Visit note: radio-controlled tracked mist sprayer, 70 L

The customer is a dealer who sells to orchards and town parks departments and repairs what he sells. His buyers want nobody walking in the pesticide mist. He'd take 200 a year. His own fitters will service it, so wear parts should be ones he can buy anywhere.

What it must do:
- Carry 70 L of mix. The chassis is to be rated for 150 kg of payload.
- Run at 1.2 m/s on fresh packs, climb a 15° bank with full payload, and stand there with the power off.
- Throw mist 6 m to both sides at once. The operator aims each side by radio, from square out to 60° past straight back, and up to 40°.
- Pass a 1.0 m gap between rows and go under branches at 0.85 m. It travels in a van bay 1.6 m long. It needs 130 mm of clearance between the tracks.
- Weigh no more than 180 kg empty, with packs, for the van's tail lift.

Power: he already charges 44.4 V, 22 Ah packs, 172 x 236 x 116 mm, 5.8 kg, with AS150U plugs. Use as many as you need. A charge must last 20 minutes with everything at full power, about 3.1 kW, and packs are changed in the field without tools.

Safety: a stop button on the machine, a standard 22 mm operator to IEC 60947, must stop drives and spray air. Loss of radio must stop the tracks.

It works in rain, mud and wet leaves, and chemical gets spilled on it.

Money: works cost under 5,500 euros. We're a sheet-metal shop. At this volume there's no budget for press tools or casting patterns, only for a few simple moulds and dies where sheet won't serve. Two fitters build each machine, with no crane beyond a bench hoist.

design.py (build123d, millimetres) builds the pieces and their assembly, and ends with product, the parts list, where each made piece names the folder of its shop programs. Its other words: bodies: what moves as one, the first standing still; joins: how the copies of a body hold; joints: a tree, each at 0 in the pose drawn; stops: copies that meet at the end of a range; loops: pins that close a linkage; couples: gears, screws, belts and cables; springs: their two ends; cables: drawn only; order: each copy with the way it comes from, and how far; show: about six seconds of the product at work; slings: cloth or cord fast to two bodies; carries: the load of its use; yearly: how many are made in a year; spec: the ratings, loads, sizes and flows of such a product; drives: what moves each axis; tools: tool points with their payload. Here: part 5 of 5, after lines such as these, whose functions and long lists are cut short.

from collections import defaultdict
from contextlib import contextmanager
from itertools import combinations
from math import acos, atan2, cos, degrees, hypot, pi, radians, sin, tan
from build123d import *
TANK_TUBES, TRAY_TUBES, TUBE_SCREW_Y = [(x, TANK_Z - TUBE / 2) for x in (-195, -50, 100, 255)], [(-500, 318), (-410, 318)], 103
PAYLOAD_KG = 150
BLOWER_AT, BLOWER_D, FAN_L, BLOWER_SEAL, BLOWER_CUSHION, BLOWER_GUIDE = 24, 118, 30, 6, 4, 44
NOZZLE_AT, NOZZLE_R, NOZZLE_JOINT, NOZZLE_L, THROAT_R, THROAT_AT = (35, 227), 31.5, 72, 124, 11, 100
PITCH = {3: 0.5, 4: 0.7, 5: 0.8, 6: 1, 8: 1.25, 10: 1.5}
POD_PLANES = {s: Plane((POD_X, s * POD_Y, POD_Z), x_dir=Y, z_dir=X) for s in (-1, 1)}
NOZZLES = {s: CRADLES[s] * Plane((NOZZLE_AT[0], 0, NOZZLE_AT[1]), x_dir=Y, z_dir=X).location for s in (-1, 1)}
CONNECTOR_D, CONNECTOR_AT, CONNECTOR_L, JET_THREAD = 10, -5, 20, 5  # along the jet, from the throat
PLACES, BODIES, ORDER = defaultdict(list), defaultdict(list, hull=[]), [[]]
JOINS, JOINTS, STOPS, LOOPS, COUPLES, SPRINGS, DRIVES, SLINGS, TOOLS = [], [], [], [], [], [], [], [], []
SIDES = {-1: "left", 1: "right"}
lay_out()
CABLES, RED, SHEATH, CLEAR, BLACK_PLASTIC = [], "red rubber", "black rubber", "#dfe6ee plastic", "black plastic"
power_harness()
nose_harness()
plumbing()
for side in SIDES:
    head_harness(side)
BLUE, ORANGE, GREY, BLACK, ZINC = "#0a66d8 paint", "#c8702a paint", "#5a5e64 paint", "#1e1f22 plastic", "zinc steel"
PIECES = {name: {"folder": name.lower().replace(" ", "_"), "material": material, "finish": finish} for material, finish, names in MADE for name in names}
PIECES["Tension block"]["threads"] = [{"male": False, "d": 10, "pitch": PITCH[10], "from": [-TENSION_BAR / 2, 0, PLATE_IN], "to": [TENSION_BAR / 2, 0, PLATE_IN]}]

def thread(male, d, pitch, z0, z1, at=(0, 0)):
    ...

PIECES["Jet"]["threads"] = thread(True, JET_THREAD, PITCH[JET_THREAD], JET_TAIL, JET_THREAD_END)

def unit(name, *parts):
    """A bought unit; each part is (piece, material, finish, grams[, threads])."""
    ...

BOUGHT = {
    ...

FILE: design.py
    **unit("push-in connector for tube 6 with female M5, 10 bar", ("Tube connector", "brass", "nickel", 7, thread(False, JET_THREAD, PITCH[JET_THREAD], 0, -8))),
    **unit("diaphragm pump 12 V 45 W, 4 L/min, with pressure switch", ("Pump", "PP", BLACK, 650)),
    **unit("line strainer 80 mesh with shut-off", ("Strainer", "PP", "#d8d8d8 plastic", 70)),
    **unit("tee with two metering and two check valves", ("Valve manifold", "PP", BLACK, 60)),
    **unit("lithium-ion battery of 12 cells, 44.4 V 22 Ah, with protection board, thermistor, 80 A fuse and strap", ("Battery", "PC", "#2a2c30 plastic", 5800)),
    **unit("cable plug AS150U", ("Battery plug", "PA6", BLACK, 22)),
    **unit("sealed contactor 200 A with precharge, coil 48 V", ("Contactor", "PA6", BLACK, 380)),
    **unit("fuse box, main fuse 150 A and four branches", ("Fuse box", "PA6", BLACK, 260)),
    **unit("fuse holder with 3 A 58 V blade fuse", ("Coil fuse", "PA6", BLACK, 9)),
    **unit("dual brushless driver 48 V 2 x 75 A peak with brake outputs", ("Motor driver", "aluminium", "black anodised aluminium", 1300)),
    **unit("converter 48 V to 12 V 25 A with current limit", ("Converter", "aluminium", "aluminium", 320)),
    **unit("radio receiver 2.4 GHz 5 V with fail-safe", ("Receiver", "ABS", BLACK, 15)),
    **unit("video sender 5.8 GHz 12 V", ("Video sender", "aluminium", "aluminium", 20)),
    **unit("camera 480p 12 V 1 W", ("Camera", "ABS", BLACK, 18)),
    **unit("hinged antenna with SMA bulkhead socket", ("Antenna", "TPE", BLACK, 14, thread(True, 6.35, 0.7, 0, -9))),
    **unit("SMA nut 1/4-36", ("Antenna nut", "brass", "brass", 0.4, thread(False, 6.35, 0.7, 0, 2))),
    **unit("LED bar 12 V 3 W, left", ("Left lamp", "PC", "#e8ecf0 plastic", 25)),
    **unit("LED bar 12 V 3 W, right", ("Right lamp", "PC", "#e8ecf0 plastic", 25)),
    **unit("panel lamp 12 V 0.2 W, M12 x 1.5", ("Status lamp", "PC", "#e8ecf0 plastic", 6, thread(True, 12, 1.5, 0, -16))),
    **unit("latching stop button 22 mm, 60 V 5 A", ("Stop button", "PA6", "#c0281e plastic", 35, thread(True, 22, 1.5, 0, -14))),
    **unit("key switch 22 mm, 60 V 5 A", ("Main switch", "PA6", BLACK, 40, thread(True, 22, 1.5, 0, -14))),
    **unit("panel nut M22 x 1.5", ("Switch nut", "PA6", BLACK, 2, thread(False, 22, 1.5, 0, 5))),
    **unit("elbow cable gland M12 x 1.5", ("Elbow gland", "PA6", BLACK, 7, thread(True, 12, 1.5, 0, -9))),
    **unit("sleeve grommet for a hole of 10", ("Grommet", "rubber", "black rubber", 1)),
    **unit("strap hinge 22 wide with stop", ("Hinge leaf", "stainless steel 304", "stainless steel", 16), ("Hinge strap", "stainless steel 304", "stainless steel", 15)),
    **unit("toggle latch 65 long", ("Latch base", "stainless steel 304", "stainless steel", 10), ("Latch lever", "stainless steel 304", "stainless steel", 18)),
    **unit("corner keeper for a toggle latch", ("Keeper", "stainless steel 304", "stainless steel", 9)),
}

product = {
    "name": "70 L tracked mist sprayer",
    "yearly": 200,
    "pieces": {**PIECES, **BOUGHT},
    "bodies": dict(BODIES),
    "joins": JOINS,
    "joints": JOINTS,
    "stops": STOPS,
    "loops": LOOPS,
    "couples": COUPLES,
    "springs": SPRINGS,
    "slings": SLINGS,
    "drives": DRIVES,
    "tools": TOOLS,
    "cables": CABLES,
    "order": ORDER[0],
    "show": [
        {"move": {"left track": 240, "right track": 240, "left tilt": 40, "right tilt": 40, "left blower": 1440, "right blower": 1440}, "seconds": 2, "steady": True},
        {"move": {"left track": 480, "right track": 480, "left pan": 70, "right pan": 70, "left blower": 2880, "right blower": 2880}, "seconds": 2, "steady": True},
        {"move": {"left track": 720, "right track": 720, "left pan": -20, "right pan": -20, "left tilt": 10, "right tilt": 10, "left blower": 4320, "right blower": 4320}, "seconds": 2, "steady": True},
    ],
    "carries": [{"on": [f"Cross tube-{k + 1}" for k in range(len(TANK_TUBES))], "newtons": round(9.81 * PAYLOAD_KG)}],
    "spec": {"size": [None, 875, None], "grams": 160000, "volts": 44.4, "watts": 3100,
             "loads": [{"in": f"{piece}-{k}", "bar": 0.1} for piece in ("Pod cover", "Pod bell") for k in (1, 2)] + [{"in": "Tank-1", "bar": 0.025}],
             "flows": [{"of": "air", "bar": 0.1, "in": list(POD_PLANES[s].from_local_coords((0, 0, BLOWER_AT - 5))), "out": list((NOZZLES[s] * Pos(0, 0, NOZZLE_L - 3)).position), "bore": 3} for s in SIDES]},
}
